We want a small folding quadcopter with two cameras for next year's toy range, for beginners of about 14 and up. Our last one came back with worn-out drives after one summer, so these should last 200 flights. Plan on 200,000 a year. Folded, it has to drop into a case pocket of 150 x 100 x 65 mm. It should weigh no more than 160 g ready to fly and stay up for 10 minutes. One camera takes 720p pictures and tilts from level to straight down from the remote. The other looks down, so the craft holds its place over the carpet. It works with our 2.4 GHz remote out to 100 m, and sends video to a phone over Wi-Fi out to 50 m.

Kids will open it by hand, without tools, and it must stay open in flight. Somebody will also lean on it, so an arm's end or a foot should take 10 N in any direction. The battery is sold as a spare too. It swaps without tools, can't go in upside down, charges in under 5 hours from an ordinary USB-C cable, and a coin or key in a pocket must not short it.

Works cost should be under 25 dollars with the battery, without remote and case. We're a toy and small-electronics firm with our own toolroom, presses, moulding, machining and assembly lines. Local suppliers do castings, springs, rubber, turned parts, sheet metal, printing, motors, cells and circuit boards. Tell me early if any of this fights the rest.

# The design

**What the brief turns into**

- At the 160 g limit each rotor carries 40 g, or 0.39 N, in hover. I want twice that for climbing and gusts.
- 10 N at a motor about 84 mm from its hinge is 0.84 N m. That is far above anything in flight, so hands size the hinges.
- The pocket decides how the arms and blades fold.
- The 25 dollars may fight the 200 flights: motors that last cost more than brushed ones.

**1. Four arms in a pocket 100 mm wide**

Each arm is 83 to 84 mm from pivot to motor. The front pair folds back and the rear pair folds forward. On one level they collide: halfway along the body the rear beam covers 20 to 29 mm from the centre line, and the front beam 23 to 34 mm. Parting them sideways takes at least 6 mm a side, which makes 99 mm before any clearance.

So I use two levels. The front arms hang from a shelf near the top of the body, the rear arms from one 27.5 mm lower. The folded rear blades then pass about 6 mm under the front arms. Folded, the craft measures 134 x 87 x 56 mm.

The front arms swing 115 deg and the rear ones 120 deg, which puts the motors 164 mm apart fore and aft. The price is an order of opening: the front legs stand in the rear arms' way, so the front arms open first.

**2. Rotors that lift the weight and still fold**

A large, slow rotor saves current. Each is 127 mm across. A rigid propeller of that size, lying along a folded front arm, would stick out behind and make the craft 186 mm long. Each rotor therefore has two hinged blades, 58 mm from hinge to tip, which the spin throws out. They need no spring.

Brushed motors cost less, but at this rotor size they need gears, and brushes and gears both wear. I choose bought 1503 outrunners of 3,500 rpm per volt, driving the blades directly on two ball bearings.

- Hover is estimated at 6,000 rpm and 3.6 mN m. Thrust goes with speed squared, so 8,500 rpm gives (8.5/6)² = 2 times hover.
- The motor gives 60/(2π x 3,500) = 2.7 mN m per ampere. The 7 mN m peak takes 2.6 A, against its 3 A peak rating.

**3. A hinge that clicks, holds and passes three wires**

A hollow journal on each arm, 8.6 mm across, turns in an 8.85 mm hole in a 1.1 mm shelf. An acetal disc screwed on from the other side holds it.

- Load: pushed down at the motor, the arm tips about the root's far edge, 6.6 mm behind the pivot. The disc's near edge, 13.3 mm from there, takes 10 x (84 + 6.6)/13.3 = 68 N. Two solid lobes of the disc, 2.4 mm thick, lie in the arm's line to take it.
- Click: two sprung fingers are part of the disc. Their bumps drop 0.3 mm into notches at both ends of the swing. I estimate 0.04 to 0.06 N m, well above the rotor's 0.007 N m reaction.
- Play: in the open place a tongue on the disc rides up on a land, which presses the root against its shelf.

Separate steel springs and balls would do the same with more pieces to buy and fit. One disc for all four hinges serves the cost aim.

**4. Arms, legs and covers**

The arms are ABS channels with 0.95 mm walls, open underneath, so the leads are laid in and not threaded. A cover closes each one and carries the leg or foot. Three M1.6 screws clamp cover, arm and motor together, so a push on a foot goes into the motor's base as well as the thin walls. ABS costs less than polycarbonate and takes the visible finish straight from the mould.

**5. A body in four layers**

The belly cover, lower frame, upper frame and top shell part at 16, 34.5 and 43.5 mm above the floor. The belly carries the rear hinges and the upper frame the front ones. The lower frame holds the battery bay and the camera's recess. A two-part clamshell would need side slides in its mould for the bay and shelves. Here each layer is formed from above and below.

**6. Tilting the camera**

A 2 g servo turns the pod through a 24-tooth pinion and a sector cut to the pitch of a 32-tooth wheel, both of module 0.5, so 120 deg of servo gives 90 deg of tilt. The servo's 9 mN m becomes 12 mN m at the pod. The pod needs about 0.1 mN m for its weight (3 g at 3 mm) and 2 mN m for a foam pad that stops it flopping in the gears' play. Moulded stops end the travel. The pod has no stabilising; that would take more motors and money.

**7. A battery that is safe in a pocket**

- The cell is 3.7 V, 1,600 mAh and rated at 15 A. Four motors at 3 A peak take 12 A; the video board, servo and main board bring that to 13.1 A.
- The live clips sit behind slits of 4.3 x 0.8 mm, too low for a coin or key. Stiff brass blades in the bay reach in through them.
- Keys in the bay meet the latches if the module is upside down.
- Two sprung latch arms end in ribbed pads, to pinch and pull by. Lugs on the case stop the pads, so a hard squeeze doesn't go into the arms.
- A linear 0.5 A charger sits in the module. It takes 1.6/0.5 = 3.2 h plus the final taper.

**8. Leads and aerials**

Three 0.8 mm leads from each motor run along the arm and through the journal, where a silicone sleeve grips them. The rear ones pass the battery in closed ducts. The camera's ribbon enters its pod by a slot in the underside and bends flatwise. The control aerial is a 31 mm wire, a quarter wave at 2.4 GHz, across the empty head. The Wi-Fi aerial lies on the belly's floor.

**How each family is made**

- Shells, frames, arms, covers, button, camera halves, battery case and lid: injection-moulded ABS, walls about 0.9 to 1.05 mm, generally with 1 deg of draft. At 200,000 a year the moulds pay.
- Pivot discs and tilt wheel: moulded acetal, for spring and low friction.
- Blades and pinion: moulded nylon. Lamp lenses: moulded clear polycarbonate.
- Bay blades and battery clips: stamped brass and phosphor bronze, plated.
- Blade screws: cold headed, with rolled threads.
- Foam pads: die cut. The three boards: etched and reflowed.
- Bought: motors, servo, camera modules, cell, switch, fuses, lamps, aerials, sleeves and small screws.

**Order of assembly**

1. Build each arm: motor, sleeve, cover and screws. Put the blades on the rear motors.
2. Hang the rear arms in the belly cover, and add the downward camera, Wi-Fi aerial and video board.
3. Hang the front arms in the upper frame and add the control aerial.
4. Fit the bay blades, drag pad, camera pod and servo in the lower frame. Plug in the ribbons and screw on the belly.
5. Screw on the upper frame. Add the lamps, main board and top shell.
6. Fit the front blades. Slide in the battery, which is built apart: cell, charge board with its clips, then the welded lid.

For service, take out the battery and undo four screws from below. The top shell lifts off the main board.

**Check against the brief**

- Folded size, 150 x 100 x 65 mm: met, 134 x 87 x 56 mm over the motor cups, legs and folded blades.
- Mass, 160 g: to be weighed. The motors (4 x 7 g) and the cell (24.7 g) make 53 g, and my estimate for the whole is 138 g, which I carry as the nominal figure.
- 10 minutes: to be tested. 80% of 1.6 Ah at an estimated 6 A gives 12.8 min.
- 200 flights: to be tested. There are no brushes or gears in the rotor drive.
- 10 N on arms and feet: to be tested. The hinge disc is the tightest, at an estimated 13 N.
- Opening by hand and staying open: no tools needed; the click's strength is to be tested. Front arms must go first.
- Tilt, level to straight down: met, 120 x 24/32 = 90 deg between fixed stops. 720p: met by the bought module.
- Holding its place, and the 100 m and 50 m ranges: to be tested.
- Battery: tool-free and keyed, met; upside down, its latches overlap the keys by at least 1.2 mm. Coins and keys: met, no live metal outside the slits, which are 0.8 mm high where a dime is 1.35 mm thick. USB-C: not shown yet. The case has the opening, but the charge board still needs its receptacle, with a 5.1 kilohm pull-down on each CC pin so that C-to-C cables charge it too. Under 5 hours: to be tested.
- Cost, under 25 dollars: not costed. Suppliers' prices for the motors, cell, cameras, servo and boards have to be added to moulding and assembly before the moulds are ordered. The common disc with its built-in springs, ABS throughout the body and plain plastic hinges serve it.

Other weak spots: full thrust is only about twice the weight, and a jammed rotor relies first on its driver to cut the current. If that driver fails, the 15 A cell can heat the motor and its leads until they burn someone or start a fire. Each driver's supply therefore has its own 3 A fuse on the main board, which carries the motor's peak and opens within 5 s at 6 A. At 8,500 rpm the motor makes 8.5/3.5 = 2.4 V of its own, which leaves 1.3 V of the cell's 3.7 V to drive 2.6 A. The circuit can then have 0.5 ohm at most, and a jammed rotor on full voltage draws at least 3.7/0.5 = 7.4 A. A driver that fails only in part can draw less and leave the fuse whole while the motor heats. That hazard is still open: the main board needs a current sensor in each driver's supply, so that the processor can switch the motors' rail off. Before release, tests with rotors held fast and drivers made to fail must prove the protection.

design.py (build123d, millimetres) builds the pieces and their assembly, and ends with product, the parts list, where each made piece names the folder of its shop programs. Part 1 of 3:

FILE: design.py
"""Folding brushless quadcopter with two cameras. The nose points to +x, the craft's left is +y."""
import math
from functools import cache

from build123d import *


# ---- Moulding and fits
WALL, ARM_WALL = 0.9, 0.95
DRAFT = math.tan(math.radians(1))
PLAY = 0.25  # running fits of moulded pieces, on the diameter
SMALL, LARGE = 1.4, 1.7  # self-tapping screws
PILOT = {SMALL: 1.1, LARGE: 1.35}
CLEAR = {SMALL: 1.6, LARGE: 1.9}
BOSS = {SMALL: 3.2, LARGE: 3.8}
WELL = {SMALL: 3.1, LARGE: 3.7}

# ---- Levels of the body above the floor
Z_BELLY = 4
Z_LOWER = 16  # belly cover to lower frame
Z_BAY = 21.5  # floor of the battery bay
Z_UPPER = 34.5  # lower frame to upper frame
Z_RIM = 43.5  # upper frame to top shell
SHELF = 1.1  # the plates that the arms hang from

# ---- Top shell. Outlines are corners (x, y, radius) of the left half, from the nose to the tail.
PLAN = [(65.2, 0, 38), (56.3, 25.4, 19), (17.6, 27.2, 3.5), (10, 18, 1.5), (-61.7, 18, 6.5), (-63.4, 0, 100)]
ROOF = [(-66, 48.7, 12, 0.20), (-48, 52.0, 12, 0.24), (-28, 53.0, 10.5, 0.30), (-8, 53.4, 9, 0.33), (12, 53.6, 9, 0.33),
        (31, 53.2, 9, 0.32), (49, 51.3, 9, 0.25), (66, 47.3, 9, 0.14)]  # x, crown, half width of the spine, fall of the flanks
SHELL_LEAN, SHELL_EDGE = 0.05, 1.8
PLATEAU = [(-7.7, 0, 50), (-8.3, 9.5, 5), (-11.6, 15.8, 2), (-47.4, 15.2, 6), (-48.2, 0, 80)]
PLATEAU_ROOF = [(-52, 51.9, 12, 0.2), (-36, 53.2, 12, 0.2), (-20, 54.2, 12, 0.2), (-4, 54.9, 12, 0.2)]
OBLONG = [(-39.5, 0, 4.8), (-19, 0, 5.7)]
OBLONG_BEAD, OBLONG_RISE = 1.3, 0.35
SHIELD = [(55, 0, 40), (52.2, 16.2, 8), (29, 16.6, 1.5), (25, 9.5, 6), (24, 0, 50)]
SHIELD_ROOF = [(21, 55.1, 10, 0.22), (34, 54.0, 10, 0.22), (47, 52.2, 10, 0.22), (60, 49.4, 10, 0.2)]
SHIELD_GROOVE, SHIELD_SINK, GROOVE_FROM = 1.3, 0.4, 29.5
NOTCHES, NOTCH_PITCH, NOTCH_END = 8, 2.3, 28.3
PANEL_FOOT, PANEL_LEAN = 50, 0.45  # level of the panels' outlines, and the bevel of their sides
BUTTON_D, BUTTON_TOP, COLLAR_Z = 9.6, 53.7, 50.5
FLANGE_Z = COLLAR_Z - 0.4  # clear of the collar, so that the shell never holds the switch down
SHELL_SCREWS = [(51, 18.8), (-57.5, 11)]
SHELL_SEAT = 41

# ---- Upper frame
CHIN = [(63, 0, 36), (54.6, 23.4, 17), (18, 25.2, 3), (10.2, 17.8, 1.5), (-61.5, 17.8, 6.3), (-63.2, 0, 100)]
CHIN_Z = 37
FRAME_SCREWS = [(-33, 15.3), (5, 15.3), (29, 6.5)]
LOCATORS = [-50, -20, 0]  # ribs that line the shell up on the frame
LEAD_WINDOW, LEAD_WINDOW_SIZE, LEAD_X = (29.5, 0), (11, 8), 25.8  # through both frames; the plugs pass it
DECK_WINDOWS = [(-53.5, 11, 13), (-38, 15, 25.5), (-21, 15, 28), (-6.75, 9.5, 28), (4.5, 5, 16)]  # cooling air for the drivers: x, length, width
LAMP_AT, LAMP_TURN, LAMP_Z = (61.4, 10.4), 16, 40.9
LENS_W, LENS_H, LENS_FLANGE, LENS_DEPTH, LENS_WALL = 7.5, 5.2, 10, 1.6, 1.05

# ---- Lower frame and belly cover but for the rear hinges' lugs
LOWER = [(53.8, 17.1, 4.5), (30, 17.1, 20), (10, 17.8, 20), (-61.5, 17.8, 6.3), (-63.2, 0, 100)]
KEEL = [(41, 13.6, 3), (30, 13.8, 20), (10, 14.5, 20), (-60.2, 15.6, 5), (-61.4, 0, 100)]
KEEL_Z = 13
LUG = [(-55.3, 15, 0), (-29.1, 15, 0), (-38, 24.4, 4), (-53, 25.7, 1.5), (-55.3, 23.6, 1.5)]
FLANK, FLANK_RISE = [(-27, Z_LOWER), (31, Z_LOWER), (27, 31), (8, 31), (-22, 27.5)], 0.25  # a raised panel on each side: x, z
RECESS_X, RECESS_Y = 39.2, 10.6  # the camera's place between the cheeks
BULKHEAD, BAY_Y, BAY_LEAN = 13, 16.9, 0.6 * DRAFT
CATCH_X, CATCH_Y, MOUTH_X = -55.4, 16, -56.6
MOUTH_RAMP, KEY_RAMP = (1.4, 0.55), 4.6  # lead the battery in: length and height on floor and roof, length on the keys
DUCT_AT, DUCT_SIZE = (-41.3, 15.8), (3.2, 2.2)  # takes a rear motor's leads past the battery
OVERTRAVEL = 0.6  # of the battery past its latched place, up to the bay's stops
BELLY_SCREWS = [(24, 12), (-51.5, 4.5)]
ACCESS_D = 4  # the driver's way to the rear shell screws, through the two stub feet
VENT_L, VENT_W, VENT_X, VENT_Y = 6, 1.7, [-41, -25, -17, -9, -1, 7, 15], [-6, -3, 0, 3, 6]
DOWN_CAMERA_X = 29
STOP_RIB_X = -53.7  # ties the corner that stops the open rear arm to the screw's tower

# ---- Arms. Outlines are those of the left arms, folded, measured from their pivots.
ROOT_H, BEAM_H, BEAM_EDGE, ROOT_R = 6, 5, 2.2, 6.6
COVER_H, END_PLAY, ROOT_ROOF = 1.6, 0.1, 2.1
CROSS_WALLS, CROSS_WALL_T, CROSS_WALL_Z = (6.4, 13), 1.3, 2.5  # radii about the pivot; the leads pass under them
JOURNAL_D, JOURNAL_BORE, SLEEVE_BORE = 8.6, 2.6, 1.8
POD_R, POD_FLOOR, POD_RIM = 10.9, 3.6, 7.8
LEG_D, FOOT_D = 7.3, 4.6
MOTOR_SCREW_D, MOTOR_WELL, MOTOR_SEAT = 1.6, 3.5, POD_FLOOR - ARM_WALL - 1.1  # the motor's screws also hold the cover and its leg
FRONT = dict(pivot=(21.5, 18), level=Z_RIM - SHELF - END_PLAY - ROOT_H, motor=(-81.5, 14.7), swing=-115,
             plan=[(-76, 10.3, 2.6), (-9, 4.3, 2), (-2, 0.3, 2.6), (2.5, -1.5, 2.6), (5.6, 3.2, 2.6), (-6, 15, 10), (-75.4, 19.6, 2.6)],
             step=((-21.8, 5.4), (-17.8, 15.4)), screws=[(-16.3, 10), (-48, 13.2)],
             shut=[(-14, 7.16), (-2, 0.3)], open=[(5.6, 3.2), (-6, 15), (-30, 16.6)],
             leads=[(-69, 13.6), (-48, 10.3), (-16.3, 7.1), (-8, 7)])
REAR = dict(pivot=(-42, 16.3), level=Z_LOWER - SHELF - END_PLAY - ROOT_H, motor=(83.3, 12.7), swing=120,
            plan=[(-4.5, 4.5, 2.6), (-1.2, -6.5, 2.6), (15.5, 0.9, 10), (78, 7.5, 2.6), (77, 16.7, 2.6), (10, 9.8, 10)],
            step=((22, 11), (19, 1.3)), screws=[(14.5, 5.9), (48, 9.5)],
            shut=[(-1.2, -6.5), (15.5, 0.9), (45, 4.015)], open=[(-4.5, 4.5), (10, 9.8), (30, 11.86)],
            leads=[(71, 11.4), (48, 6.7), (14.5, 3.05), (8, 1.2)])
DISC_T, DISC_R, DISC_CORE, DISC_SCREW_R = 2.4, 6.7, 4, 2.9
FINGER_W, FINGER_T, FINGER_ROOT, FINGER_TIP, FINGER_GAP = 1.8, 1.5, 152, 50, 11  # angles from the tongue
BUMP_AT, BUMP_D, BUMP_TIP_D, BUMP_H = 60, 1.75, 0.45, 0.75  # a bump drops 0.3 into its gap, and still presses there by 0.25
BUMP_RAMP = 40  # its flank is flat enough to climb out when the finger is pushed toward its root
RING_H, RING_GAP = 0.5, 1.2
TONGUE_R, TONGUE_W, LAND_R, LAND_D, LAND_NIP = 8.2, 4.4, 7.8, 1.8, 0.05  # the open arm's tongue rides up on a land, which takes out the end play
PEG_R, PEG_AT, PEG_D, PEG_H = 2.65, 65, 1.2, 1  # on the journal: the disc seats only one way up and one way round
DISC_Z = ROOT_H + SHELF + RING_H + 2 * END_PLAY

# ---- Motors (size 1503, 9 teeth, 12 magnets) and blades
BELL_D, MOTOR_H, BELL_TOP, BELL_FROM = 18.8, 10.5, 2.5, 3
STATOR_D, STACK_FROM, STACK_H, AIR_GAP, MAGNET_T = 15, 3.7, 3, 0.2, 1.1
BASE_H, MOUNT_PCD, TUBE_D, SHAFT_D = 2, 11, 5, 1.5  # three M1.6 on an 11 mm circle
BEARING_D, BEARING_H, BEARING_Z = 4, 2, (1.2, 5)  # 681X
HINGE_R, THREAD_RELIEF = 5.4, 0.5  # the two M2 holes of the bell
EYE_D, EYE_H, SHOULDER_D, SHOULDER_H, HEAD_D, HEAD_H, THREAD_L = 5.8, 1.9, 2.8, 2.05, 5, 1.1, 2.5
SOCKET_AF, SOCKET_DEPTH = 1.5, 1.2
BLADE = [(1.9, 1.9, -1.9, 0.3, 4, 1.3), (4.5, 3.5, -3.4, 0.25, 13, 1.15), (8.5, 5.1, -4.8, 0.25, 19, 1.05), (15, 5.8, -7, 0.25, 20, 1),
         (28, 5.4, -8.9, 0.4, 17, 0.95), (41, 4.3, -7.7, 0.75, 14, 0.85), (52, 3.2, -4.8, 1.15, 12, 0.75),
         (58, 2, -2.1, 1.4, 11, 0.7)]  # from the hinge: leading edge, trailing edge, its height, pitch, thickness
BLADE_LAND, CAMBER = 0.6, 0.025
BLADE_SWING = 134  # from straight out until it meets the other blade's eye

# ---- Camera and its tilt drive
TILT_AT = (47.5, 0, 24)
CAMERA_W, CAMERA_H, SNOUT, CAMERA_BACK, CAMERA_WALL = 20, 15, 11, 7.45, 1.05
TRUNNION_D, TRUNNION_END, TRUNNION_BORE, TRUNNION_PLAY, KEY = 5.5, 12, 3.2, 0.15, 2.8
CAMERA_SCREWS = [(7, 4.5), (-7, -4.5)]
MODULE_W, MODULE_T, BARREL_D, BARREL_L, MODULE_PLAY = 8, 2, 6.5, 3.4, 0.15
RIBBON_W, RIBBON_PLAY, RIBBON_Z = 6, 1, 18.4  # the front ribbon's neck, and the level at which it enters the hull
RIBBON_SLOT = (-2.2, 6)  # in the pod's underside: from this height on its back to this depth in its front half
DRAG_Y, DRAG_SIZE = 6.7, (8, 5, 1)  # a foam pad that the pod's back squeezes by a third
GEAR_MODULE, PINION_TEETH, WHEEL_TEETH, SECTOR_TEETH, BACKLASH = 0.5, 24, 32, 13, 0.06
GEAR_Y, GEAR_W = 12.3, 2.5
SERVO_L, SERVO_W, SERVO_H, SERVO_CAP, SERVO_Y, GEAR_SHAFT_D, GEAR_FLAT = 16, 8.2, 14.5, 2.2, 11.5, 3, 1.1
SERVO_X = TILT_AT[0] - GEAR_MODULE * (PINION_TEETH + WHEEL_TEETH) / 2
SERVO_FRONT, SERVO_BACK = SERVO_X + SERVO_W / 2, SERVO_X + SERVO_W / 2 - SERVO_L
CRADLES, SERVO_PROP_Y = (-1.8, 7.8), 5.6

# ---- Battery module and its contacts
PACK_X0, PACK_X1, PACK_Y, PACK_WALL, LID_T, PACK_CHAMFER = -62.4, 10.2, 13.5, 0.9, 0.95, 0.5
PACK_Z0, PACK_Z1 = Z_BAY + 0.15, Z_UPPER - 0.15 - LID_T
CELL_L, CELL_W, CELL_T, TAPE_T = 57, 24, 9.5, 0.5
LATCH_ROOT, LATCH_STUB, LATCH_END, LATCH_Y, LATCH_H = -46.6, 2, -68, 15.9, 9  # LATCH_Y: the arm's outer face
LATCH_T, BARB_Y = (1.55, 1.2), CATCH_Y + 0.5  # thick at the root, thinner at the mouth
GRIP_Y, GRIP_T, GRIP_RIBS, GRIP_PITCH, GRIP_RIB = 17.6, 1.5, 4, 2.3, (1, 0.6)  # pads for two fingertips, behind the tail and proud of the flanks
PAD_STOP_X, PAD_STOP_W, PAD_TRAVEL = (-64.4, -60), 1.8, 2.45  # a pinched pad lands on a lug of the case once its barb is free
LID_KEY_W, LID_KEY_H = 8, 1.2
GATE_AT, GATE_D, GATE_SINK = (-4.2, 0), 3, 0.4  # a dimple ahead of the cell keeps the gate's vestige off the bay's floor
CONTACT_Y, CONTACT_W, CONTACT_T, CONTACT_R = 7.7, 3.6, 0.5, 0.5  # the bay's two blades
CONTACT_START, CONTACT_TIP_X, CONTACT_SCREW_X, CONTACT_WIRE_X, CONTACT_PEG_X = 23.6, 4.5, 16.6, 19.4, 21.9
CLIP_X, CLIP_T, CLIP_R, CLIP_HOLE = 9, 0.35, 0.7, (5.1, 1.5)  # the battery's two clips; the hole's place along the foot, and its size
CLIP_FLATS, CLIP_BENDS = (7, 0.5, 4.95, 1), (100, 100, -65)  # the knee is drawn 0.4 into the blade; the lead-in ends above the slit's roof
SLIT_W, SLIT_H, SLIT_LEAD = CONTACT_W + 0.7, CONTACT_T + 0.3, 0.45  # too narrow for a coin, a key or a plug
USB_W, USB_H = 9.2, 3.4  # opening for a USB-C receptacle, 8.94 x 3.26; its mouth is flush with the case, clear for a plug of 12.35 x 6.5

# ---- Boards
MAIN_T, MAIN_Z = 0.8, 41.5
MAIN_PLAN = [(23, 8.5, 1), (13, 8.5, 1), (13, 14, 1), (-53.5, 14, 1)]
MAIN_HOLES = [(10, 11), (-50.5, 11)]
PHASE_Y, PHASE_PITCH, FRONT_PHASE_X, REAR_PHASE_X = 12.5, 4.2, 0.8, -33
FUSE_AT, FUSE_SIZE = [(FRONT_PHASE_X, 8), (REAR_PHASE_X, 8)], (3.2, 1.6, 0.6)  # one in each motor driver's supply
SUPPLY_PAD = (12.5, 3.5)
SOCKET_X, VIDEO_PLUG_Y, TILT_PLUG_Y = 19.6, -3.2, 4.3  # JST SH sockets, which open forward
BAROMETER, FOAM_W, FOAM_T, FOAM_SQUEEZE = (-31.5, 0), 8, 11, 0.5
AERIAL_PAD = (-51.8, 0)
AERIAL_AT, AERIAL_L, AERIAL_D, AERIAL_SEATS = (45, -11, Z_UPPER + 2.1), 31, 1.2, (-8, 14)  # a quarter wave at 2.4 GHz, across the empty head
VIDEO_T, VIDEO_Z = 0.8, 9.5
VIDEO_PLAN = [(19, 12.5, 1), (-24, 12.5, 1)]
VIDEO_HOLES = [(-19.3, -9.8), (8, 9.8)]
VIDEO_SOCKET, WIFI_AT, RIBBON_SOCKET_X, FLOW_SOCKET_X, WIFI_AERIAL_X = (7.5, 0), (-8, 0), 14.4, -19.4, -33
CHARGE_T, CHARGE_PLAN = 0.8, [(9.1, 12.2, 1), (-3.4, 12.2, 1)]
CHARGE_Z = PACK_Z1 - 3.1  # its upper face, which carries the clips; the other parts hang below
CONTACT_Z = CHARGE_Z + CLIP_T  # the blades' underside
CELL_PAD, THERMISTOR_PAD = (-1.5, 9.4), (-2, -1)
SWITCH_H, SWITCH_BODY, SWITCH_W, SWITCH_KNOB, SWITCH_TRAVEL = 7, 3.5, 6, 3.5, 0.25


# ---------------------------------------------------------------- Outlines and drafted solids
def polar(r, degrees, z=0):
    return Vector(r * math.cos(math.radians(degrees)), r * math.sin(math.radians(degrees)), z)


def turned(points, degrees):
    return [tuple(Vector(x, y).rotate(Axis.Z, degrees))[:2] for x, y in points]


def whole(half):
    """The corners of a symmetric outline, anticlockwise, from those of its left half."""
    return [*half, *[(x, -y, r) for x, y, r in reversed(half) if y]]


def pairs(points):
    return [(x, side * y) for x, y in points for side in (1, -1)]


def both(*shapes):
    return [twin for shape in shapes for twin in (shape, shape.mirror(Plane.XZ))]


def oblong(x0, x1, y0, y1, r=0):
    return [(x0, y0, r), (x1, y0, r), (x1, y1, r), (x0, y1, r)]


def belt(circles, z):
    """The outline that runs anticlockwise round circles (x, y, r); a negative r is a hollow corner."""
    runs, edges = [], []
    for (x0, y0, r0), (x1, y1, r1) in zip(circles, circles[1:] + circles[:1]):
        out = polar(1, math.degrees(math.atan2(y1 - y0, x1 - x0) - math.acos((r0 - r1) / math.hypot(x1 - x0, y1 - y0))))
        runs.append((Vector(x0, y0, z) + out * r0, Vector(x1, y1, z) + out * r1))
    for (start, end), (onward, _) in zip(runs, runs[1:] + runs[:1]):
        edges.append(Edge.make_line(start, end))
        if (onward - end).length > 1e-6:
            edges.append(Edge.make_tangent_arc(end, end - start, onward))
    return Wire(edges)


def outline(corners, z, inset=0):
    """The outline through anticlockwise corners (x, y, radius), moved in by inset."""
    circles = []
    for before, (x, y, r), after in zip(corners[-1:] + corners[:-1], corners, corners[1:] + corners[:1]):
        u, v = Vector(x - before[0], y - before[1]).normalized(), Vector(after[0] - x, after[1] - y).normalized()
        side = math.copysign(1, u.cross(v).Z)
        r = side * max(r - side * inset, 0.2) if r else 0
        centre = Vector(x, y) + Vector(-u.Y - v.Y, u.X + v.X) * ((inset + r) / (1 + u.dot(v)))
        circles.append((centre.X, centre.Y, r))
    return belt(circles, z)


def stack(*levels):
    """A solid through levels (corners, z, inset)."""
    return Solid.make_loft([outline(*level) for level in levels], ruled=True)


def prism(corners, wide, narrow, inset=0, lean=DRAFT, at=None):
    """A drafted solid from its wide end to its narrow end; the corners hold at level at, or at the wide end."""
    way, at = math.copysign(lean, narrow - wide), wide if at is None else at
    return stack(*[(corners, z, inset + (z - at) * way) for z in sorted((wide, narrow))])


def rib(x0, x1, y0, y1, root, tip):
    return prism(oblong(x0, x1, y0, y1), root, tip, at=tip)


def slab(x0, x1, y0, y1, z0, z1):
    return Solid.make_box(x1 - x0, y1 - y0, z1 - z0, Plane((x0, y0, z0)))


def cone(at, z0, d0, z1, d1):
    plane = Plane((at[0], at[1], z0), z_dir=(0, 0, z1 - z0))
    return Solid.make_cylinder(d0 / 2, abs(z1 - z0), plane) if d0 == d1 else Solid.make_cone(d0 / 2, d1 / 2, abs(z1 - z0), plane)


def pin(at, z0, z1, d):
    return cone(at, z0, d, z1, d)


def post(at, root, tip, d):
    """A drafted boss, or the core of a drafted hole, d across at its tip."""
    return cone(at, root, d + 2 * DRAFT * abs(tip - root), tip, d)


def pilot(at, mouth, floor, size):
    """The drafted hole for a self-tapping screw."""
    return post(at, mouth, floor, PILOT[size] - 2 * DRAFT * (abs(mouth - floor) - 2))


def rod(start, end, d):
    way = Vector(end) - Vector(start)
    return Solid.make_cylinder(d / 2, way.length, Plane(start, z_dir=way))


def top_edges(solid):
    return max((f for f in solid.faces() if f.normal_at().Z > 0.7), key=lambda f: f.area).edges()


# ---------------------------------------------------------------- Top shell and button
def roof(rows, drop=0):
    """All that lies under a crowned surface with a flat spine and falling flanks."""
    across = [-30, -24, -19, -15.5, -13, -11, -9, -7, -4, 0, 4, 7, 9, 11, 13, 15.5, 19, 24, 30]
    sections = []
    for x, crown, spine, fall in rows:
        flank = lambda y: (math.hypot(y - spine, 1) + math.hypot(y + spine, 1)) / 2 - math.hypot(spine, 1)
        points = [Vector(x, y, crown - drop - fall * flank(y) - y * y / 1200) for y in across]
        foot = [points[-1], Vector(x, across[-1], Z_UPPER), Vector(x, across[0], Z_UPPER), points[0]]
        sections.append(Wire([Edge.make_spline(points, parameters=across), *map(Edge.make_line, foot, foot[1:])]))
    return Solid.make_loft(sections)


def panel(half, rows, inset, thicker_sides=0):
    return prism(whole(half), PANEL_FOOT - 2.5, 56.5, 1.1 * inset + thicker_sides, PANEL_LEAN, PANEL_FOOT) & roof(rows, 1.03 * inset)


@cache
def canopy(inset):
    """The top shell's skin, or the room that lies inset under it."""
    dome = (prism(whole(PLAN), Z_RIM - inset, 56, inset, SHELL_LEAN, Z_RIM) & roof(ROOF, 1.06 * inset)).solid()
    dome = dome.fillet(SHELL_EDGE - inset, top_edges(dome))
    return dome + (panel(PLATEAU, PLATEAU_ROOF, inset) - slab(-70, 0, -30, 30, 40, PANEL_FOOT - inset))


def shield_room(inset):
    return panel(SHIELD, SHIELD_ROOF, 1.03 * inset, 0.5) & slab(NOTCH_END + 1 + inset, 60, -30, 30, 40, 60) if inset else panel(SHIELD, SHIELD_ROOF, 0)


@cache
def make_top_shell():
    ring = lambda inset, z: belt([(x, y, r - inset) for x, y, r in OBLONG], z)
    bead = Solid.make_loft([ring(-0.1, 51.9), ring(0.2, 56)], True) - Solid.make_loft([ring(OBLONG_BEAD + 0.1, 51.8), ring(OBLONG_BEAD - 0.2, 56.1)], True)
    trough = prism(whole(SHIELD), 56, 47, -SHIELD_GROOVE, 0.1, PANEL_FOOT) & prism(oblong(GROOVE_FROM, 62, -25, 25), 57, 46, lean=0.1, at=51)
    backing = prism(whole(SHIELD), 56, 46, -SHIELD_GROOVE - WALL, 0.1, PANEL_FOOT) - roof(ROOF, SHIELD_SINK + 1.06 * WALL) - slab(0, GROOVE_FROM - 1.2 * WALL, -25, 25, 40, 60)
    with BuildPart() as shell:
        add(canopy(0))
        add(trough - roof(ROOF, SHIELD_SINK), mode=Mode.SUBTRACT)
        add(shield_room(0))
        add((bead & roof(PLATEAU_ROOF, -OBLONG_RISE)) - roof(PLATEAU_ROOF, 0.4))
        add([prism(oblong(24, NOTCH_END, y - 0.5, y + 0.5), 56, 53.55, lean=0.1, at=53.55) for y in
             (NOTCH_PITCH * (k - (NOTCHES - 1) / 2) for k in range(NOTCHES))], mode=Mode.SUBTRACT)
        add(canopy(WALL) - backing + (shield_room(WALL) - roof(ROOF, 2.5)), mode=Mode.SUBTRACT)
        add([post(at, 54, SHELL_SEAT, BOSS[LARGE]) & roof(ROOF, 0.6) for at in pairs(SHELL_SCREWS)])
        add([pilot(at, SHELL_SEAT, 51, LARGE) & roof(ROOF, 1.1 * WALL) for at in pairs(SHELL_SCREWS)], mode=Mode.SUBTRACT)
        add(post((0, 0), 52.9, COLLAR_Z, BUTTON_D + 2 * PLAY + 2 * WALL))
        add(post((0, 0), COLLAR_Z, 55, BUTTON_D + 1.5 * PLAY), mode=Mode.SUBTRACT)
    return shell.part


@cache
def make_power_button():
    """Origin: on top of the switch's knob."""
    knob = MAIN_Z + MAIN_T + SWITCH_H
    top, flange, r = BUTTON_TOP - knob, FLANGE_Z - knob, BUTTON_D / 2
    with BuildPart() as button:
        with BuildSketch(Plane.XZ):
            with BuildLine():
                Polyline((r - 0.5, top - 0.2), (r - 0.06, top - 0.55), (r, flange), (r + 0.9, flange), (r + 0.9, flange - WALL), (r - 0.95, flange - WALL),
                         (r - 1.05, top - 1.3), (2.9, top - 1.25), (2.8, -2), (SWITCH_KNOB / 2 + 0.25, -2), (SWITCH_KNOB / 2 + 0.08, -1.8),
                         (SWITCH_KNOB / 2 + 0.08, 0), (1.1, 0), (1.05, top - 1.2), (0, top - 1.2), (0, top))
                TangentArc((0, top), (r - 0.5, top - 0.2), tangent=(1, 0))
            make_face()
        revolve(axis=Axis.Z)
        with PolarLocations(SWITCH_KNOB / 2 + 0.45, 6):  # crush ribs, which grip the knob
            add(pin((0, 0), -1.4, 0.1, 1) + cone((0, 0), -1.75, 0.6, -1.4, 1))
    return button.part


# ---------------------------------------------------------------- Arm hinges
def hinge_place(arm):
    return Pos(*arm["pivot"], arm["level"])


def hinge_pocket(arm, grow=0):
    """The room that a left arm's root sweeps under its shelf. Its two flanks are the end stops."""
    shut, opened = arm["shut"], turned(arm["open"], arm["swing"])
    corners = [*shut, *opened, (0, 40)] if arm["swing"] < 0 else [*opened[::-1], *shut, (10, 40)]
    top = ROOT_H + END_PLAY + 3 * grow
    fan = prism([(x, y, 0) for x, y in corners], -12, top, -grow, at=0)
    return hinge_place(arm) * (fan + cone((0, 0), -12, 2 * (ROOT_R + PLAY + grow + 12 * DRAFT), top, 2 * (ROOT_R + PLAY + grow - top * DRAFT)))


def tongue_heading(arm):
    """The disc's tongue points away from the motor, so that its two solid lobes lie in the arm's line."""
    return math.degrees(math.atan2(-arm["motor"][1], -arm["motor"][0]))


def detent_ring(arm):
    """Lies on the shelf; the disc's bumps ride on it, and drop into its gaps at both ends of the swing."""
    foot = ROOT_H + END_PLAY + SHELF
    ring = pin((0, 0), foot, foot + RING_H, 2 * DISC_R) - pin((0, 0), foot, foot + 2, JOURNAL_D + PLAY)
    gaps = [Rot(0, 0, tongue_heading(arm) + bump + swing) * slab(0, 9, -RING_GAP / 2, RING_GAP / 2, foot, foot + 2)
            for bump in (BUMP_AT, -BUMP_AT) for swing in (0, arm["swing"])]
    return [hinge_place(arm) * arc for arc in ring.cut(*gaps).solids()]


def flight_land(arm, floor):
    """Lifts the open arm's tongue until the root lies against the shelf, so that thrust finds no play to rock in."""
    at, top = polar(LAND_R, tongue_heading(arm) + arm["swing"]), DISC_Z + END_PLAY + LAND_NIP
    land = post(tuple(at), floor - arm["level"], top - 0.3, LAND_D) + cone(tuple(at), top - 0.3, LAND_D, top, LAND_D - 1.1)
    return hinge_place(arm) * land - hinge_pocket(arm, 0.3)


def journal_hole(arm):
    foot = arm["level"] + ROOT_H + END_PLAY
    return pin(arm["pivot"], foot, foot + SHELF, JOURNAL_D + PLAY)


@cache
def make_pivot_disc():
    """Two thick lobes carry the arm. Two sprung fingers, one each way round, draw it up to its shelf and click alike in both directions.
    Origin: on the journal's end, +x along the tongue."""
    wedge = lambda a, b: [(0, 0), *[tuple(polar(12, a + (b - a) * k / 3))[:2] for k in range(4)]]
    inner, bump = DISC_R - FINGER_W, tuple(polar(DISC_R - FINGER_W / 2, BUMP_AT))
    shoulder = (BUMP_D - BUMP_TIP_D) / 2 * math.tan(math.radians(BUMP_RAMP)) - BUMP_H
    with BuildSketch() as slot:
        Circle(inner)
        Polygon(*wedge(FINGER_TIP - 1, FINGER_ROOT), align=None, mode=Mode.INTERSECT)
        Polygon(*wedge(FINGER_TIP - FINGER_GAP, FINGER_TIP), align=None)
        Circle(DISC_CORE, mode=Mode.SUBTRACT)
        with Locations(polar((inner + DISC_CORE) / 2, FINGER_ROOT)):
            Circle((inner - DISC_CORE) / 2 - 0.01)
    with BuildSketch() as over_finger:
        Polygon(*wedge(FINGER_TIP - 1, FINGER_ROOT), align=None)
        Circle(inner - 0.4, mode=Mode.SUBTRACT)
    with BuildPart() as disc:
        with BuildSketch():
            Circle(DISC_R)
            RectangleRounded(TONGUE_R, TONGUE_W, 0.8, align=(Align.MIN, Align.CENTER))
            Circle(JOURNAL_BORE / 2, mode=Mode.SUBTRACT)
            with PolarLocations(DISC_SCREW_R, 2):
                Circle(CLEAR[SMALL] / 2 - 0.05, mode=Mode.SUBTRACT)
        extrude(amount=DISC_T)
        add(both(extrude(slot.sketch, amount=DISC_T, mode=Mode.PRIVATE), extrude(Pos(0, 0, FINGER_T) * over_finger.sketch, amount=DISC_T, mode=Mode.PRIVATE)), mode=Mode.SUBTRACT)
        add(both(pin(bump, 0, shoulder, BUMP_D) + cone(bump, shoulder, BUMP_D, -BUMP_H, BUMP_TIP_D)))
        add(both(pin(tuple(polar(PEG_R, PEG_AT)), 0, PEG_H + 0.2, PEG_D + 0.15)), mode=Mode.SUBTRACT)
    return disc.part


def make_lead_sleeve():
    """Grips a motor's leads in the journal, so that they don't chafe or pull on the windings."""
    with BuildPart() as sleeve:
        add(pin((0, 0), 4.2, DISC_Z, JOURNAL_BORE + 0.1))
        add(pin((0, 0), 0, DISC_Z, SLEEVE_BORE), mode=Mode.SUBTRACT)
    return sleeve.part


# ---------------------------------------------------------------- Upper frame and lamps
def mouth_ramp(half, z, way):
    """What is cut from the tail's edge to lead the battery in: way 1 from the roof at level z, -1 from the floor."""
    length, height = MOUTH_RAMP
    levels = sorted([(z - way * height, 2 * length), (z + 2 * way * height, -length)])
    return slab(-70, MOUTH_X - 1, -PACK_Y - 1, PACK_Y + 1, levels[0][0], levels[1][0]) - stack(*[(whole(half), level, inset) for level, inset in levels])


def head(inset):
    """The upper frame's skin, or the room that lies inset in it."""
    skin = stack((whole(CHIN), Z_UPPER + inset, 0.95 * inset), (whole(PLAN), CHIN_Z + 0.45 * inset, inset + (Z_RIM - CHIN_Z) * DRAFT), (whole(PLAN), Z_RIM, inset))
    return skin.cut(*both(hinge_pocket(FRONT, inset)), mouth_ramp(CHIN, Z_UPPER + 1.05 * inset, 1))


def lamp_place(side=1):
    """Origin on the lens's front face, z along the beam."""
    return Plane((LAMP_AT[0], side * LAMP_AT[1], LAMP_Z), x_dir=polar(1, side * LAMP_TURN + 90), z_dir=polar(1, side * LAMP_TURN)).location


def lamp_notch():
    return Pos(*LAMP_AT) * Rot(0, 0, LAMP_TURN) * rib(-LENS_DEPTH - 0.3, 3, -LENS_W / 2 - 0.1, LENS_W / 2 + 0.1, Z_RIM + 1, LAMP_Z - LENS_H / 2)


def tower(at, floor, seat, size, wall=WALL):
    """Stands on a floor and takes a screw's head up to its seat."""
    return post(at, floor, seat - WALL + wall, WELL[size] + 2 * wall)


@cache
def make_upper_frame():
    floor, lamp = Z_UPPER + WALL, Pos(*LAMP_AT) * Rot(0, 0, LAMP_TURN)
    back = -LENS_DEPTH - LENS_WALL - 0.1
    inner = PLAN[3][1] - WALL
    with BuildPart() as frame:
        add(head(0))
        add(head(WALL), mode=Mode.SUBTRACT)
        add([tower(at, floor - 0.3, SHELL_SEAT, LARGE) & head(0.3) for at in pairs(SHELL_SCREWS)])
        add([post(at, floor, MAIN_Z, BOSS[SMALL]) for at in pairs(MAIN_HOLES)])
        add(post((0, 0), floor, MAIN_Z - 0.1, 2.2))  # backs the board under the switch
        add(both(*[rib(x - 0.5, x + 0.5, inner - 1.3, inner + 0.4, floor, Z_RIM) + rib(x - 0.45, x + 0.45, inner - 1.2, inner - 0.2, Z_RIM, Z_RIM + 1.2) for x in LOCATORS]))
        add(both(*[lamp * rib(back - 1, back, y - 0.9, y + 0.9, floor, Z_RIM) for y in (-LENS_FLANGE / 2 + 1, LENS_FLANGE / 2 - 1)]))
        add(both(*detent_ring(FRONT), flight_land(FRONT, floor)))
        for y in AERIAL_SEATS:
            x, _, z = AERIAL_AT
            add(rib(x - 1.6, x + 1.6, y - 0.45, y + 0.45, floor, z + 0.8) - Pos(x, y, z) * Rot(180, 0, 0) * saddle(0, 0, AERIAL_D + 0.06, -1, 1, -1))
        add(rib(TILT_AT[0] + 7, TILT_AT[0] + 8, -4, 4, Z_UPPER, TILT_AT[2] + CAMERA_H / 2 - 7 * DRAFT))  # the camera's upper stop
        add(both(journal_hole(FRONT), lamp_notch()), mode=Mode.SUBTRACT)
        add([post(at, Z_UPPER, SHELL_SEAT - WALL, WELL[LARGE]) for at in pairs(SHELL_SCREWS)], mode=Mode.SUBTRACT)
        add([pin(at, SHELL_SEAT - WALL, SHELL_SEAT, CLEAR[LARGE]) for at in pairs(SHELL_SCREWS)], mode=Mode.SUBTRACT)
        add([pilot(at, MAIN_Z, floor + 0.5, SMALL) for at in pairs(MAIN_HOLES)], mode=Mode.SUBTRACT)
        with BuildSketch(Plane.XY.offset(Z_UPPER)):
            with Locations(*pairs(FRAME_SCREWS)):
                Circle(CLEAR[SMALL] / 2)
            with Locations(LEAD_WINDOW):
                RectangleRounded(*LEAD_WINDOW_SIZE, 2)
            with Locations(*pairs([(DUCT_AT[0], DUCT_AT[1] - 0.3)])):  # rear motors' leads
                SlotOverall(4.5, 2.6)
            with Locations((BULKHEAD + 5, 0)):  # over the bay's contacts
                RectangleRounded(14, 2 * CONTACT_Y + CONTACT_W + 0.6, 0.6)
            for x, length, width in DECK_WINDOWS:
                with Locations((x, 0)):
                    RectangleRounded(length, width, 2)
        extrude(amount=WALL, mode=Mode.SUBTRACT)
    return frame.part


@cache
def make_lamp_lens():
    """Origin on its front face, which looks along +z; the lamp sticks in the tube behind."""
    with BuildPart() as lens:
        with BuildSketch():
            RectangleRounded(LENS_W, LENS_H, 0.5)
        extrude(amount=-LENS_DEPTH)
        chamfer(lens.faces().sort_by(Axis.Z)[-1].edges(), 0.3)
        with BuildSketch(Plane.XY.offset(-LENS_DEPTH)):
            Rectangle(LENS_FLANGE, LENS_H)
        extrude(amount=-LENS_WALL)
        add(cone((0, 0), -LENS_DEPTH - LENS_WALL, LENS_H - 0.02, -5.2, LENS_H - 0.1))
        add(pin((0, 0), -5.2, -2, 3.05) + cone((0, 0), -2, 3.05, -1, 1.4), mode=Mode.SUBTRACT)
    return lens.part


# ---------------------------------------------------------------- Lower frame
def recess(wide, narrow, grow=0, at=Z_UPPER):
    return prism(oblong(RECESS_X, 70, -RECESS_Y, RECESS_Y, 1), wide, narrow, -grow + (Z_UPPER - at) * DRAFT, at=at)


def hull(inset):
    """The lower frame's skin, or the room that lies inset in it and opens downward."""
    body = prism(whole(LOWER), Z_LOWER - inset, Z_UPPER - inset, inset, at=Z_UPPER) - recess(Z_UPPER + 1, Z_LOWER - 2, inset)
    lug = stack((LUG, Z_LOWER - inset, inset - 0.08), (LUG, Z_BAY - 0.6 - 0.7 * inset, inset), (LUG, Z_BAY - inset, 0.6 + 0.7 * inset))
    if inset:
        body -= prism(oblong(-70, BULKHEAD + inset, -30, 30), Z_UPPER + 1, Z_BAY - inset, at=Z_UPPER)
    return body.fuse(*both(lug)).clean()


def bay():
    half = [(BULKHEAD, BAY_Y, 0), (CATCH_X, BAY_Y, 0), (CATCH_X, CATCH_Y, 0), (MOUTH_X, CATCH_Y, 0), (MOUTH_X, 20, 0), (-68, 20, 0)]
    return prism(whole(half), Z_UPPER + 1, Z_BAY, lean=BAY_LEAN, at=Z_UPPER)


def saddle(x, z, d, y0, y1, down_to):
    """A slot that opens downward and ends in a half round."""
    with BuildPart() as slot:
        with BuildSketch(Plane.XZ.offset(-y1)):
            with BuildLine():
                spread = d / 2 + (z - down_to) * DRAFT
                Polyline((x - d / 2, z), (x - spread, down_to), (x + spread, down_to), (x + d / 2, z))
                ThreePointArc((x + d / 2, z), (x, z + d / 2), (x - d / 2, z))
            make_face()
        extrude(amount=y1 - y0)
    return slot.part


def trunnion_slot():
    return saddle(TILT_AT[0], TILT_AT[2], TRUNNION_D + TRUNNION_PLAY, -RECESS_Y - 1.5, RECESS_Y + 1.5, Z_LOWER - 1)


def duct(grow, wide, narrow):
    """The bore of the left duct, or its outside."""
    (x, y), (length, width) = DUCT_AT, DUCT_SIZE
    return prism(oblong(x - length / 2 - grow, x + length / 2 + grow, y - width / 2 - grow, y + width / 2 + grow / 2, 0.6 + grow / 1.5), wide, narrow, 0.01, BAY_LEAN, Z_UPPER)


def ribbon_notch():
    """In the wall behind the camera; it opens downward, so that the ribbon is laid in, not threaded."""
    half = (RIBBON_W + RIBBON_PLAY) / 2
    return rib(RECESS_X - 2, RECESS_X + 0.8, -half, half, Z_LOWER - 1, RIBBON_Z + 2)


def air_way():
    """Through the bulkhead between the contacts, for the battery's cooling air."""
    return prism(oblong(BULKHEAD - 7, BULKHEAD + 6.3, -4.8, 4.8, 1.5), Z_UPPER + 1, Z_BAY - WALL - 0.1, at=Z_UPPER)


def cradles(ceiling):
    """Ribs that hang round the servo's case and take its torque; three more stop it along its shaft."""
    low, base, shoulder = TILT_AT[2] - 2.5, SERVO_Y - SERVO_H - 0.1, SERVO_Y - SERVO_CAP + 0.1
    back, front, (inner, outer) = SERVO_BACK - 1.5, RECESS_X - 0.5, CRADLES
    window = [LEAD_WINDOW[0] + way * (LEAD_WINDOW_SIZE[0] / 2 + 0.3) for way in (-1, 1)]
    ribs = [rib(x0, x1, y - 0.45, y + 0.45, ceiling, low) for y in (inner, outer) for x0, x1 in ((back, window[0]), (window[1], front))]
    ribs += [rib(window[0] - 0.9, window[0], base - 1, inner, ceiling, low + 3), rib(window[1], window[1] + 0.9, base - 1, inner, ceiling, low + 3),
             rib(window[0] - 0.9, window[0], outer, BELLY_SCREWS[0][1] - 1.3, ceiling, low + 3)]
    case = prism(oblong(SERVO_BACK - 0.05, SERVO_FRONT + 0.05, base, shoulder), low - 1, TILT_AT[2] + SERVO_W / 2 + 0.03, lean=BAY_LEAN, at=TILT_AT[2] + SERVO_W / 2)
    return [each - case for each in ribs]


@cache
def make_lower_frame():
    ceiling, deck = Z_UPPER - WALL, Z_BAY - WALL
    *in_bay, in_front = FRAME_SCREWS
    front, tail = BELLY_SCREWS
    hanging = pairs([in_front, (CONTACT_SCREW_X, CONTACT_Y)])
    flanks = Solid.extrude(Face(Wire.make_polygon([(x, -30, z) for x, z in FLANK])), (0, 60, 0)) & prism(whole(LOWER), Z_LOWER, Z_UPPER, -FLANK_RISE, at=Z_UPPER)
    with BuildPart() as frame:
        add([hull(0), flanks])
        add([hull(WALL), bay(), mouth_ramp(LOWER, Z_BAY, -1)], mode=Mode.SUBTRACT)
        add(both(duct(WALL, Z_BAY, Z_UPPER)))
        for x, y in in_bay:  # these bosses also guide the battery
            add(both(prism(oblong(x - 1.6, x + 1.6, y - 1.5, BAY_Y + 0.4, 1.2), Z_BAY, Z_UPPER, at=Z_UPPER)))
        add(both(rib(PACK_X1 + OVERTRAVEL, BULKHEAD + 0.4, 10.7, 11.7, Z_BAY, Z_BAY + 6)))  # stop the battery short of the blades' roots
        key = [(MOUTH_X + 0.3, CATCH_Y + 0.05), (MOUTH_X + KEY_RAMP, PACK_Y + 0.15), (MOUTH_X + KEY_RAMP + 1.5, PACK_Y + 0.15), (MOUTH_X + KEY_RAMP + 1.5, BAY_Y + 0.3), (MOUTH_X + 0.3, BAY_Y + 0.3)]
        add(both(prism([(x, y, 0) for x, y in key], Z_BAY, PACK_Z1 - LATCH_H - 0.45, 0.05)))  # keys steer the battery in; upside down, its latches meet them
        add([post(at, Z_UPPER, Z_UPPER + 0.9, PEG_D) for at in pairs([(CONTACT_PEG_X, CONTACT_Y)])])  # line the blades up
        add([post(at, ceiling, ceiling - 4.7, BOSS[SMALL]) for at in hanging])
        add([post(at, deck, Z_LOWER, BOSS[LARGE]) for at in pairs([tail])])
        add(both(post(front, ceiling, Z_LOWER, BOSS[LARGE]), rib(front[0] - 0.45, front[0] + 0.45, front[1], LOWER[1][1] - 0.4, ceiling, Z_LOWER + 2)))
        add(cradles(ceiling))
        add([trunnion_slot(), ribbon_notch(), air_way(), *both(duct(0, Z_UPPER + 1, deck))], mode=Mode.SUBTRACT)
        add([pilot(at, Z_UPPER, Z_UPPER - 4.7, SMALL) for at in hanging + pairs(in_bay)], mode=Mode.SUBTRACT)
        add([pilot(at, Z_LOWER, Z_LOWER + 4.7, LARGE) for at in pairs(BELLY_SCREWS)], mode=Mode.SUBTRACT)
        add([post(at, Z_UPPER, Z_LOWER + 6, 1.9) for at in pairs([front])], mode=Mode.SUBTRACT)
        with BuildSketch(Plane.XY.offset(ceiling)):
            with Locations(LEAD_WINDOW):
                RectangleRounded(*LEAD_WINDOW_SIZE, 2)
            with Locations(*pairs([(44.5, 13.9)])):  # the upper frame covers these
                SlotOverall(14, 3.4)
            with Locations(*pairs([(32.5, 11.4)])):
                RectangleRounded(7, 4.2, 1.5)
        extrude(amount=WALL, mode=Mode.SUBTRACT)
        with BuildSketch(Plane.XY.offset(deck)):
            with Locations(*pairs(SHELL_SCREWS[1:])):
                Circle(ACCESS_D / 2)
            with Locations((-36, 0), (-18, 0), (0, 0)):  # cooling air for the battery
                RectangleRounded(16, 23, 2)
        extrude(amount=WALL, mode=Mode.SUBTRACT)
    return frame.part


# ---------------------------------------------------------------- Belly cover
def belly(inset):
    """The belly cover's skin, or the room that lies inset in it."""
    spread = (Z_UPPER - Z_LOWER) * DRAFT
    skin = stack((whole(KEEL), Z_BELLY + inset, 0.8 * inset), (whole(LOWER), KEEL_Z + 0.5 * inset, inset - spread + 0.1), (whole(LOWER), Z_LOWER, inset - spread))
    return skin.cut(recess(0, Z_LOWER + 1, inset, Z_LOWER), *both(hinge_pocket(REAR, inset)))


def module_jaws(root):
    """Two jaws that clock a camera's square body, with a lead-in. Origin: on the body's seat, the body toward +z."""
    half, top = (MODULE_W + MODULE_PLAY) / 2, MODULE_T - 0.2
    pocket = stack(*[(oblong(-half, half, -half, half), z, -grow) for z, grow in ((0, 0), (top - 0.5, 0.03), (top + 0.1, 0.5))])
    return [jaw - pocket for jaw in both(rib(-1.8, 1.8, BARREL_D / 2 + 0.3, half + 1, root, top))]


@cache
def make_belly_cover():
    floor, lens, seat = Z_BELLY + WALL, (DOWN_CAMERA_X, 0), Z_BELLY + 0.1 + BARREL_L
    cheek = RECESS_Y - (Z_UPPER - Z_LOWER) * DRAFT
    with BuildPart() as cover:
        add(belly(0))
        add(both(prism(LUG, Z_LOWER, Z_LOWER - SHELF, -0.08)))
        add(both(prism(oblong(LUG[0][0], STOP_RIB_X + 4, LUG[0][1] - 1, LUG[-1][1]), Z_LOWER - SHELF / 2, REAR["level"] - COVER_H) - hinge_pocket(REAR)))  # the open arm's stop
        add([post(at, Z_BELLY + 0.5, 0, ACCESS_D + 2 * WALL) for at in pairs(SHELL_SCREWS[1:])])
        add(belly(WALL), mode=Mode.SUBTRACT)
        add([tower(at, floor - 0.3, Z_LOWER, LARGE) & belly(0.3) for at in pairs(BELLY_SCREWS)])
        add(both(rib(STOP_RIB_X - 0.45, STOP_RIB_X + 0.45, BELLY_SCREWS[1][1], 20, floor, Z_LOWER - 0.2) & belly(0.3)))
        add([post(at, floor, VIDEO_Z, BOSS[SMALL]) for at in VIDEO_HOLES])
        add(post(lens, floor, seat, BARREL_D + 2 * WALL + 0.1))
        add([Pos(*lens, seat) * jaw for jaw in module_jaws(floor - seat)])
        add([rib(x - 1, x + 1, SERVO_PROP_Y - 0.45, SERVO_PROP_Y + 0.45, floor, TILT_AT[2] - SERVO_W / 2 - 0.03) for x in (SERVO_BACK + 1.8, SERVO_X + 1.5)])  # keep the servo in its cradles
        tongue = rib(TILT_AT[0] - 2.65, TILT_AT[0] + 2.65, cheek + 0.15, cheek + WALL + 0.2, Z_BELLY, TILT_AT[2] - (TRUNNION_D + TRUNNION_PLAY) / 2)  # shuts a trunnion's slot
        add(both((tongue & belly(0.05)) + (tongue - slab(0, 70, 0, 30, 0, Z_LOWER))))
        add(rib(RECESS_X, TILT_AT[0] - CAMERA_H / 2 + 9 * DRAFT, -3, 3, Z_LOWER, Z_LOWER - 1.2))  # the camera's lower stop
        add(both(*detent_ring(REAR), flight_land(REAR, floor)))
        add([*both(journal_hole(REAR)), pin(lens, Z_BELLY, VIDEO_Z, BARREL_D + 0.1)], mode=Mode.SUBTRACT)
        add([post(at, Z_BELLY, Z_LOWER - WALL, WELL[LARGE]) for at in pairs(BELLY_SCREWS)], mode=Mode.SUBTRACT)
        add([pin(at, Z_LOWER - WALL, Z_LOWER, CLEAR[LARGE]) for at in pairs(BELLY_SCREWS)], mode=Mode.SUBTRACT)
        add([pilot(at, VIDEO_Z, floor + 0.3, SMALL) for at in VIDEO_HOLES], mode=Mode.SUBTRACT)
        add([post(at, 0, floor, ACCESS_D) for at in pairs(SHELL_SCREWS[1:])], mode=Mode.SUBTRACT)
        with BuildSketch(Plane.XY.offset(Z_BELLY)):
            with Locations(*[(x, y) for x in VENT_X for y in VENT_Y]):
                SlotOverall(VENT_L, VENT_W)
        extrude(amount=WALL, mode=Mode.SUBTRACT)
    return cover.part


# ---------------------------------------------------------------- Arms and their covers
def toward_root(arm):
    """The direction from the motor along the beam, in degrees."""
    (x0, y0), (x1, y1) = arm["motor"], arm["screws"][0]
    return math.degrees(math.atan2(y1 - y0, x1 - x0))


def motor_screws(arm):
    return [tuple(Vector(arm["motor"]) + polar(MOUNT_PCD / 2, toward_root(arm) + a))[:2] for a in (60, 180, 300)]


def disc_screws(arm):
    return [tuple(polar(DISC_SCREW_R, tongue_heading(arm) + a))[:2] for a in (0, 180)]


def arm_skin(arm, inset):
    """A left arm's skin, or the channel that lies inset in it. Origin: on the pivot, at the cover's seam."""
    barrel = lambda at, r, top: cone(at, -inset, 2 * (r - inset + inset * DRAFT), top, 2 * (r - inset - top * DRAFT))
    beam = prism(arm["plan"], -inset, BEAM_H - inset, inset, at=0)
    beam = beam.fillet(BEAM_EDGE - inset, top_edges(beam))
    a, b = (Vector(p) for p in arm["step"])
    along = (b - a).normalized()
    back = Vector(along.Y, -along.X) * 45
    step = [(*tuple(p)[:2], 0) for p in (b + along * 25, a - along * 25, a - along * 25 + back, b + along * 25 + back)]
    root = stack((arm["plan"], -inset, inset - inset * DRAFT), (arm["plan"], ROOT_H - inset - 0.4, inset + (ROOT_H - inset - 0.4) * DRAFT), (arm["plan"], ROOT_H - inset, inset + 0.5))
    skin = beam + (root & prism(step, -2, ROOT_H + 1, 1.1 * inset, 0.3, ROOT_H)) + barrel((0, 0), ROOT_R, ROOT_H - inset)
    if inset:
        return skin - pin(arm["motor"], POD_FLOOR - inset, POD_RIM, 2 * (POD_R - ARM_WALL + inset)) + barrel(arm["motor"], POD_R, POD_FLOOR - inset)
    return skin + barrel(arm["motor"], POD_R, POD_RIM)


def left_arm(arm):
    motor = arm["motor"]
    with BuildPart() as piece:
        add(arm_skin(arm, 0))
        add([arm_skin(arm, ARM_WALL), post(motor, POD_RIM, POD_FLOOR, BELL_D + 0.7)], mode=Mode.SUBTRACT)
        add(pin((0, 0), ROOT_H, DISC_Z - 0.3, JOURNAL_D) + cone((0, 0), DISC_Z - 0.3, JOURNAL_D, DISC_Z, JOURNAL_D - 0.5))
        for at in (tuple(polar(PEG_R, tongue_heading(arm) + a)) for a in (PEG_AT, -PEG_AT)):
            add(pin(at, DISC_Z, DISC_Z + PEG_H - 0.3, PEG_D) + cone(at, DISC_Z + PEG_H - 0.3, PEG_D, DISC_Z + PEG_H, PEG_D - 0.4))
        add(cone((0, 0), ROOT_H - 0.5, 20, ROOT_H - ROOT_ROOF, 2 * ROOT_R) & arm_skin(arm, 0.6))  # carries the journal when a hand forces the arm on its stop
        add([(post((0, 0), ROOT_H, CROSS_WALL_Z, 2 * r + CROSS_WALL_T) - post((0, 0), CROSS_WALL_Z, ROOT_H, 2 * r - CROSS_WALL_T - 0.1)) & arm_skin(arm, 0.6) for r in CROSS_WALLS])
        add([post(at, ROOT_H - 0.5, 3, BOSS[SMALL] - 0.3) for at in disc_screws(arm)])
        add([post(at, (BEAM_H if k else ROOT_H) - 0.6, 0.5, BOSS[SMALL]) for k, at in enumerate(arm["screws"])])
        add([pin((0, 0), 2, DISC_Z, JOURNAL_BORE), *[pin(at, 3, DISC_Z, PILOT[SMALL]) for at in disc_screws(arm)]], mode=Mode.SUBTRACT)
        add([pin(at, 0.5, 4.15, PILOT[SMALL]) for at in arm["screws"]], mode=Mode.SUBTRACT)
        add(pin(arm["screws"][0], ROOT_H - 0.9, ROOT_H, 1.8), mode=Mode.SUBTRACT)
        with BuildSketch(Plane.XY.offset(POD_FLOOR - ARM_WALL)):
            with Locations(*motor_screws(arm)):
                Circle(0.9)
            with Locations(Pos(*motor) * Rot(0, 0, toward_root(arm))):
                Circle(2)
                with Locations((6.9, 0)):  # the motor's leads
                    RectangleRounded(4.6, 3.2, 1)
                with Locations(polar(6.8, 120), polar(6.8, 240)):  # air for the windings
                    Circle(2.1)
        extrude(amount=ARM_WALL, mode=Mode.SUBTRACT)
    return piece.part

def cover_skin(arm, inset):
    """A left cover's skin with its leg, or the dish that lies inset in it."""
    levels = [(-COVER_H + inset, 0.9 + 0.6 * inset), (-0.7 + 0.45 * inset, inset + 0.03), (0, inset)]
    disc = lambda at, r: [cone(at, z0, 2 * (r - i0), z1, 2 * (r - i1)) for (z0, i0), (z1, i1) in zip(levels, levels[1:])]
    leg = cone(arm["motor"], -COVER_H + inset + 0.1, min(LEG_D, FOOT_D + arm["level"] / 5) - 2 * inset, inset - arm["level"], FOOT_D - 2 * inset)
    leg = leg.fillet(1.3 - inset, leg.faces().sort_by(Axis.Z)[0].edges())
    return stack(*[(arm["plan"], z, i) for z, i in levels]).fuse(*disc((0, 0), ROOT_R), *disc(arm["motor"], POD_R), leg).clean()


def left_cover(arm):
    motor, floor, pod = arm["motor"], -COVER_H + WALL - 0.1, POD_FLOOR - ARM_WALL
    with BuildPart() as cover:
        add(cover_skin(arm, 0))
        add(cover_skin(arm, WALL), mode=Mode.SUBTRACT)
        add([post(at, floor, 0.5, WELL[SMALL] + 1.6) for at in arm["screws"]])
        add([post(at, floor, pod, MOTOR_WELL + 1.7) for at in motor_screws(arm)])  # three towers, clamped under the motor
        add(pin(motor, -COVER_H + WALL, 0.6, 2 * (POD_R - ARM_WALL) - PLAY) - pin(motor, -COVER_H + WALL, 0.6, 2 * (POD_R - ARM_WALL - WALL) - 0.1)
            - Pos(*motor) * Rot(0, 0, toward_root(arm)) * slab(0, 12, -5, 5, -1, 2))  # a spigot in the motor's cup
        if arm is FRONT:  # the long leg runs on up between the towers
            add(post(motor, floor, pod, LEG_D + 0.2) - post(motor, pod, floor - 0.1, LEG_D - 2 * WALL + 0.1))
        add([pin(at, -COVER_H, -0.4, WELL[SMALL]) + pin(at, -0.4, 0.5, CLEAR[SMALL]) for at in arm["screws"]], mode=Mode.SUBTRACT)
        add([post(at, -COVER_H, MOTOR_SEAT, MOTOR_WELL) + pin(at, MOTOR_SEAT, pod, MOTOR_SCREW_D + 0.2) for at in motor_screws(arm)], mode=Mode.SUBTRACT)
    return cover.part


def other_hand(piece):
    with BuildPart() as twin:
        add(piece)
        mirror(about=Plane.XZ, mode=Mode.REPLACE)
    return twin.part


@cache
def make_front_left_arm():
    return left_arm(FRONT)


@cache
def make_rear_left_arm():
    return left_arm(REAR)


@cache
def make_front_left_cover():
    return left_cover(FRONT)


@cache
def make_rear_left_cover():
    return left_cover(REAR)


def make_front_right_arm():
    return other_hand(make_front_left_arm())


def make_rear_right_arm():
    return other_hand(make_rear_left_arm())


def make_front_right_cover():
    return other_hand(make_front_left_cover())


def make_rear_right_cover():
    return other_hand(make_rear_left_cover())


# ---------------------------------------------------------------- Blades
def blade_line(row, lift):
    """Points across the blade from the trailing to the leading edge: lift 0 underneath, 1 on top."""
    s, lead, trail, height, pitch, thick = row
    points = []
    for f in (0, 0.25, 0.5, 0.75, 1):
        belly = 4 * f * (1 - f)
        middle = height + BLADE_LAND / 2 + (lead - trail) * (f * math.tan(math.radians(pitch)) + CAMBER * belly)
        land = max(BLADE_LAND, thick - 0.45)
        points.append(Vector(s, trail + f * (lead - trail), middle + (lift - 0.5) * (land + (thick - land) * belly)))
    return points


@cache
def make_blade_a():
    """Turns anticlockwise, seen from above. Origin: on the hinge, under the eye."""
    sections = []
    for row in BLADE:
        under, over = blade_line(row, 0), blade_line(row, 1)[::-1]
        sections.append(Wire([Edge.make_spline(under), Edge.make_line(under[-1], over[0]), Edge.make_spline(over), Edge.make_line(over[-1], under[0])]))
    with BuildPart() as blade:
        add(Solid.make_loft(sections))
        Cylinder(EYE_D / 2, EYE_H, align=(Align.CENTER, Align.CENTER, Align.MIN))
        Hole((SHOULDER_D + 0.2) / 2)
    return blade.part


def make_blade_b():
    return other_hand(make_blade_a())


def cross(width, arm):
    a, b = arm / 2, width / 2
    return [p for k in range(4) for p in turned([(b, -a), (b, a), (a, a)], 90 * k)]


@cache
def make_blade_screw():
    """M2 shoulder screw with a hexagon socket, set with thread lock like the motors' own screws. Origin: on the shoulder's seat."""
    top = SHOULDER_H + HEAD_H
    with BuildPart() as screw:
        with BuildSketch(Plane.XZ):
            Polygon((0, -THREAD_L), (0.75, -THREAD_L), (1, 0.25 - THREAD_L), (1, 0), (SHOULDER_D / 2, 0), (SHOULDER_D / 2, SHOULDER_H), (HEAD_D / 2, SHOULDER_H),
                    (HEAD_D / 2, top - 0.35), (HEAD_D / 2 - 0.4, top), (0, top), align=None)
        revolve(axis=Axis.Z)
        with BuildSketch(Plane.XY.offset(top)):
            RegularPolygon(SOCKET_AF / 2, 6, major_radius=False)
        extrude(amount=-SOCKET_DEPTH, mode=Mode.SUBTRACT)
    return screw.part


# ---------------------------------------------------------------- The bought motor. Origin: on its base, +x toward the leads.
ON_END = (Align.CENTER, Align.CENTER, Align.MIN)


def make_motor_base():
    with BuildPart() as base:
        with BuildSketch():
            Circle(4.4)
            with PolarLocations(MOUNT_PCD / 2 - 1, 3, 60):
                SlotOverall(5.6, 3.6)
            with PolarLocations(MOUNT_PCD / 2, 3, 60):
                Circle(0.8, mode=Mode.SUBTRACT)
        extrude(amount=BASE_H)
        Cylinder(TUBE_D / 2, BEARING_Z[1] + BEARING_H, align=ON_END)
        Hole(BEARING_D / 2 - 0.4)
        add([pin((0, 0), 0, BEARING_Z[0] + BEARING_H, BEARING_D), pin((0, 0), BEARING_Z[1], MOTOR_H, BEARING_D)], mode=Mode.SUBTRACT)
    return base.part


def make_motor_stator():
    with BuildPart() as stator:
        with BuildSketch(Plane.XY.offset(STACK_FROM)):
            Circle(STATOR_D / 2)
            Circle(STATOR_D / 2 - 0.6, mode=Mode.SUBTRACT)
            with PolarLocations(STATOR_D / 2, 9, 20):
                Rectangle(2, 1.1, mode=Mode.SUBTRACT)
            with PolarLocations(5, 9):
                Rectangle(4.2, 1.2)
            Circle(3.4)
            Circle(TUBE_D / 2, mode=Mode.SUBTRACT)
        extrude(amount=STACK_H)
    return stator.part


def make_motor_windings():
    with BuildPart() as windings:
        with BuildSketch(Plane.YZ.offset(3.9)) as coil:
            with Locations((0, STACK_FROM + STACK_H / 2)):
                RectangleRounded(2.7, STACK_H + 1.8, 1.1)
                Rectangle(1.2, STACK_H, mode=Mode.SUBTRACT)
        one = extrude(coil.sketch, amount=2.8, mode=Mode.PRIVATE)
        with PolarLocations(0, 9):
            add(one)
        add(pin((0, 0), STACK_FROM - 0.7, STACK_FROM - 0.2, 9) - pin((0, 0), 0, MOTOR_H, 7))  # the links between the coils
    return windings.part


def make_motor_bearing():
    with BuildPart() as bearing:
        Cylinder(BEARING_D / 2, BEARING_H, align=ON_END)
        Hole(SHAFT_D / 2 + 0.01)
        for z in (0, BEARING_H - 0.15):  # shields
            add(pin((0, 0), z, z + 0.15, BEARING_D - 0.7) - pin((0, 0), z, z + 0.15, SHAFT_D + 0.8), mode=Mode.SUBTRACT)
    return bearing.part


def make_motor_bell():
    """The blades' holes lie on its x axis."""
    with BuildPart() as bell:
        add(pin((0, 0), BELL_FROM, MOTOR_H, BELL_D))
        chamfer(bell.faces().sort_by(Axis.Z)[-1].edges(), 0.5)
        add(pin((0, 0), BELL_FROM, MOTOR_H - BELL_TOP, STATOR_D + 2 * (AIR_GAP + MAGNET_T)), mode=Mode.SUBTRACT)
        add(pin((0, 0), BEARING_Z[1] + BEARING_H + 0.03, MOTOR_H - BELL_TOP, SHAFT_D + 0.8))
        with BuildSketch():
            Circle(SHAFT_D / 2)
            with PolarLocations(HINGE_R, 2):
                Circle(1)
            for a in (60, 120, 240, 300):
                add(Face(belt([(*tuple(polar(4.6, a - 9))[:2], 1.1), (*tuple(polar(5.8, a + 3))[:2], 1.8)], 0)))
        extrude(amount=MOTOR_H, mode=Mode.SUBTRACT)
        add([pin((x, 0), MOTOR_H - THREAD_RELIEF, MOTOR_H, 2.1) for x in (HINGE_R, -HINGE_R)], mode=Mode.SUBTRACT)
    return bell.part
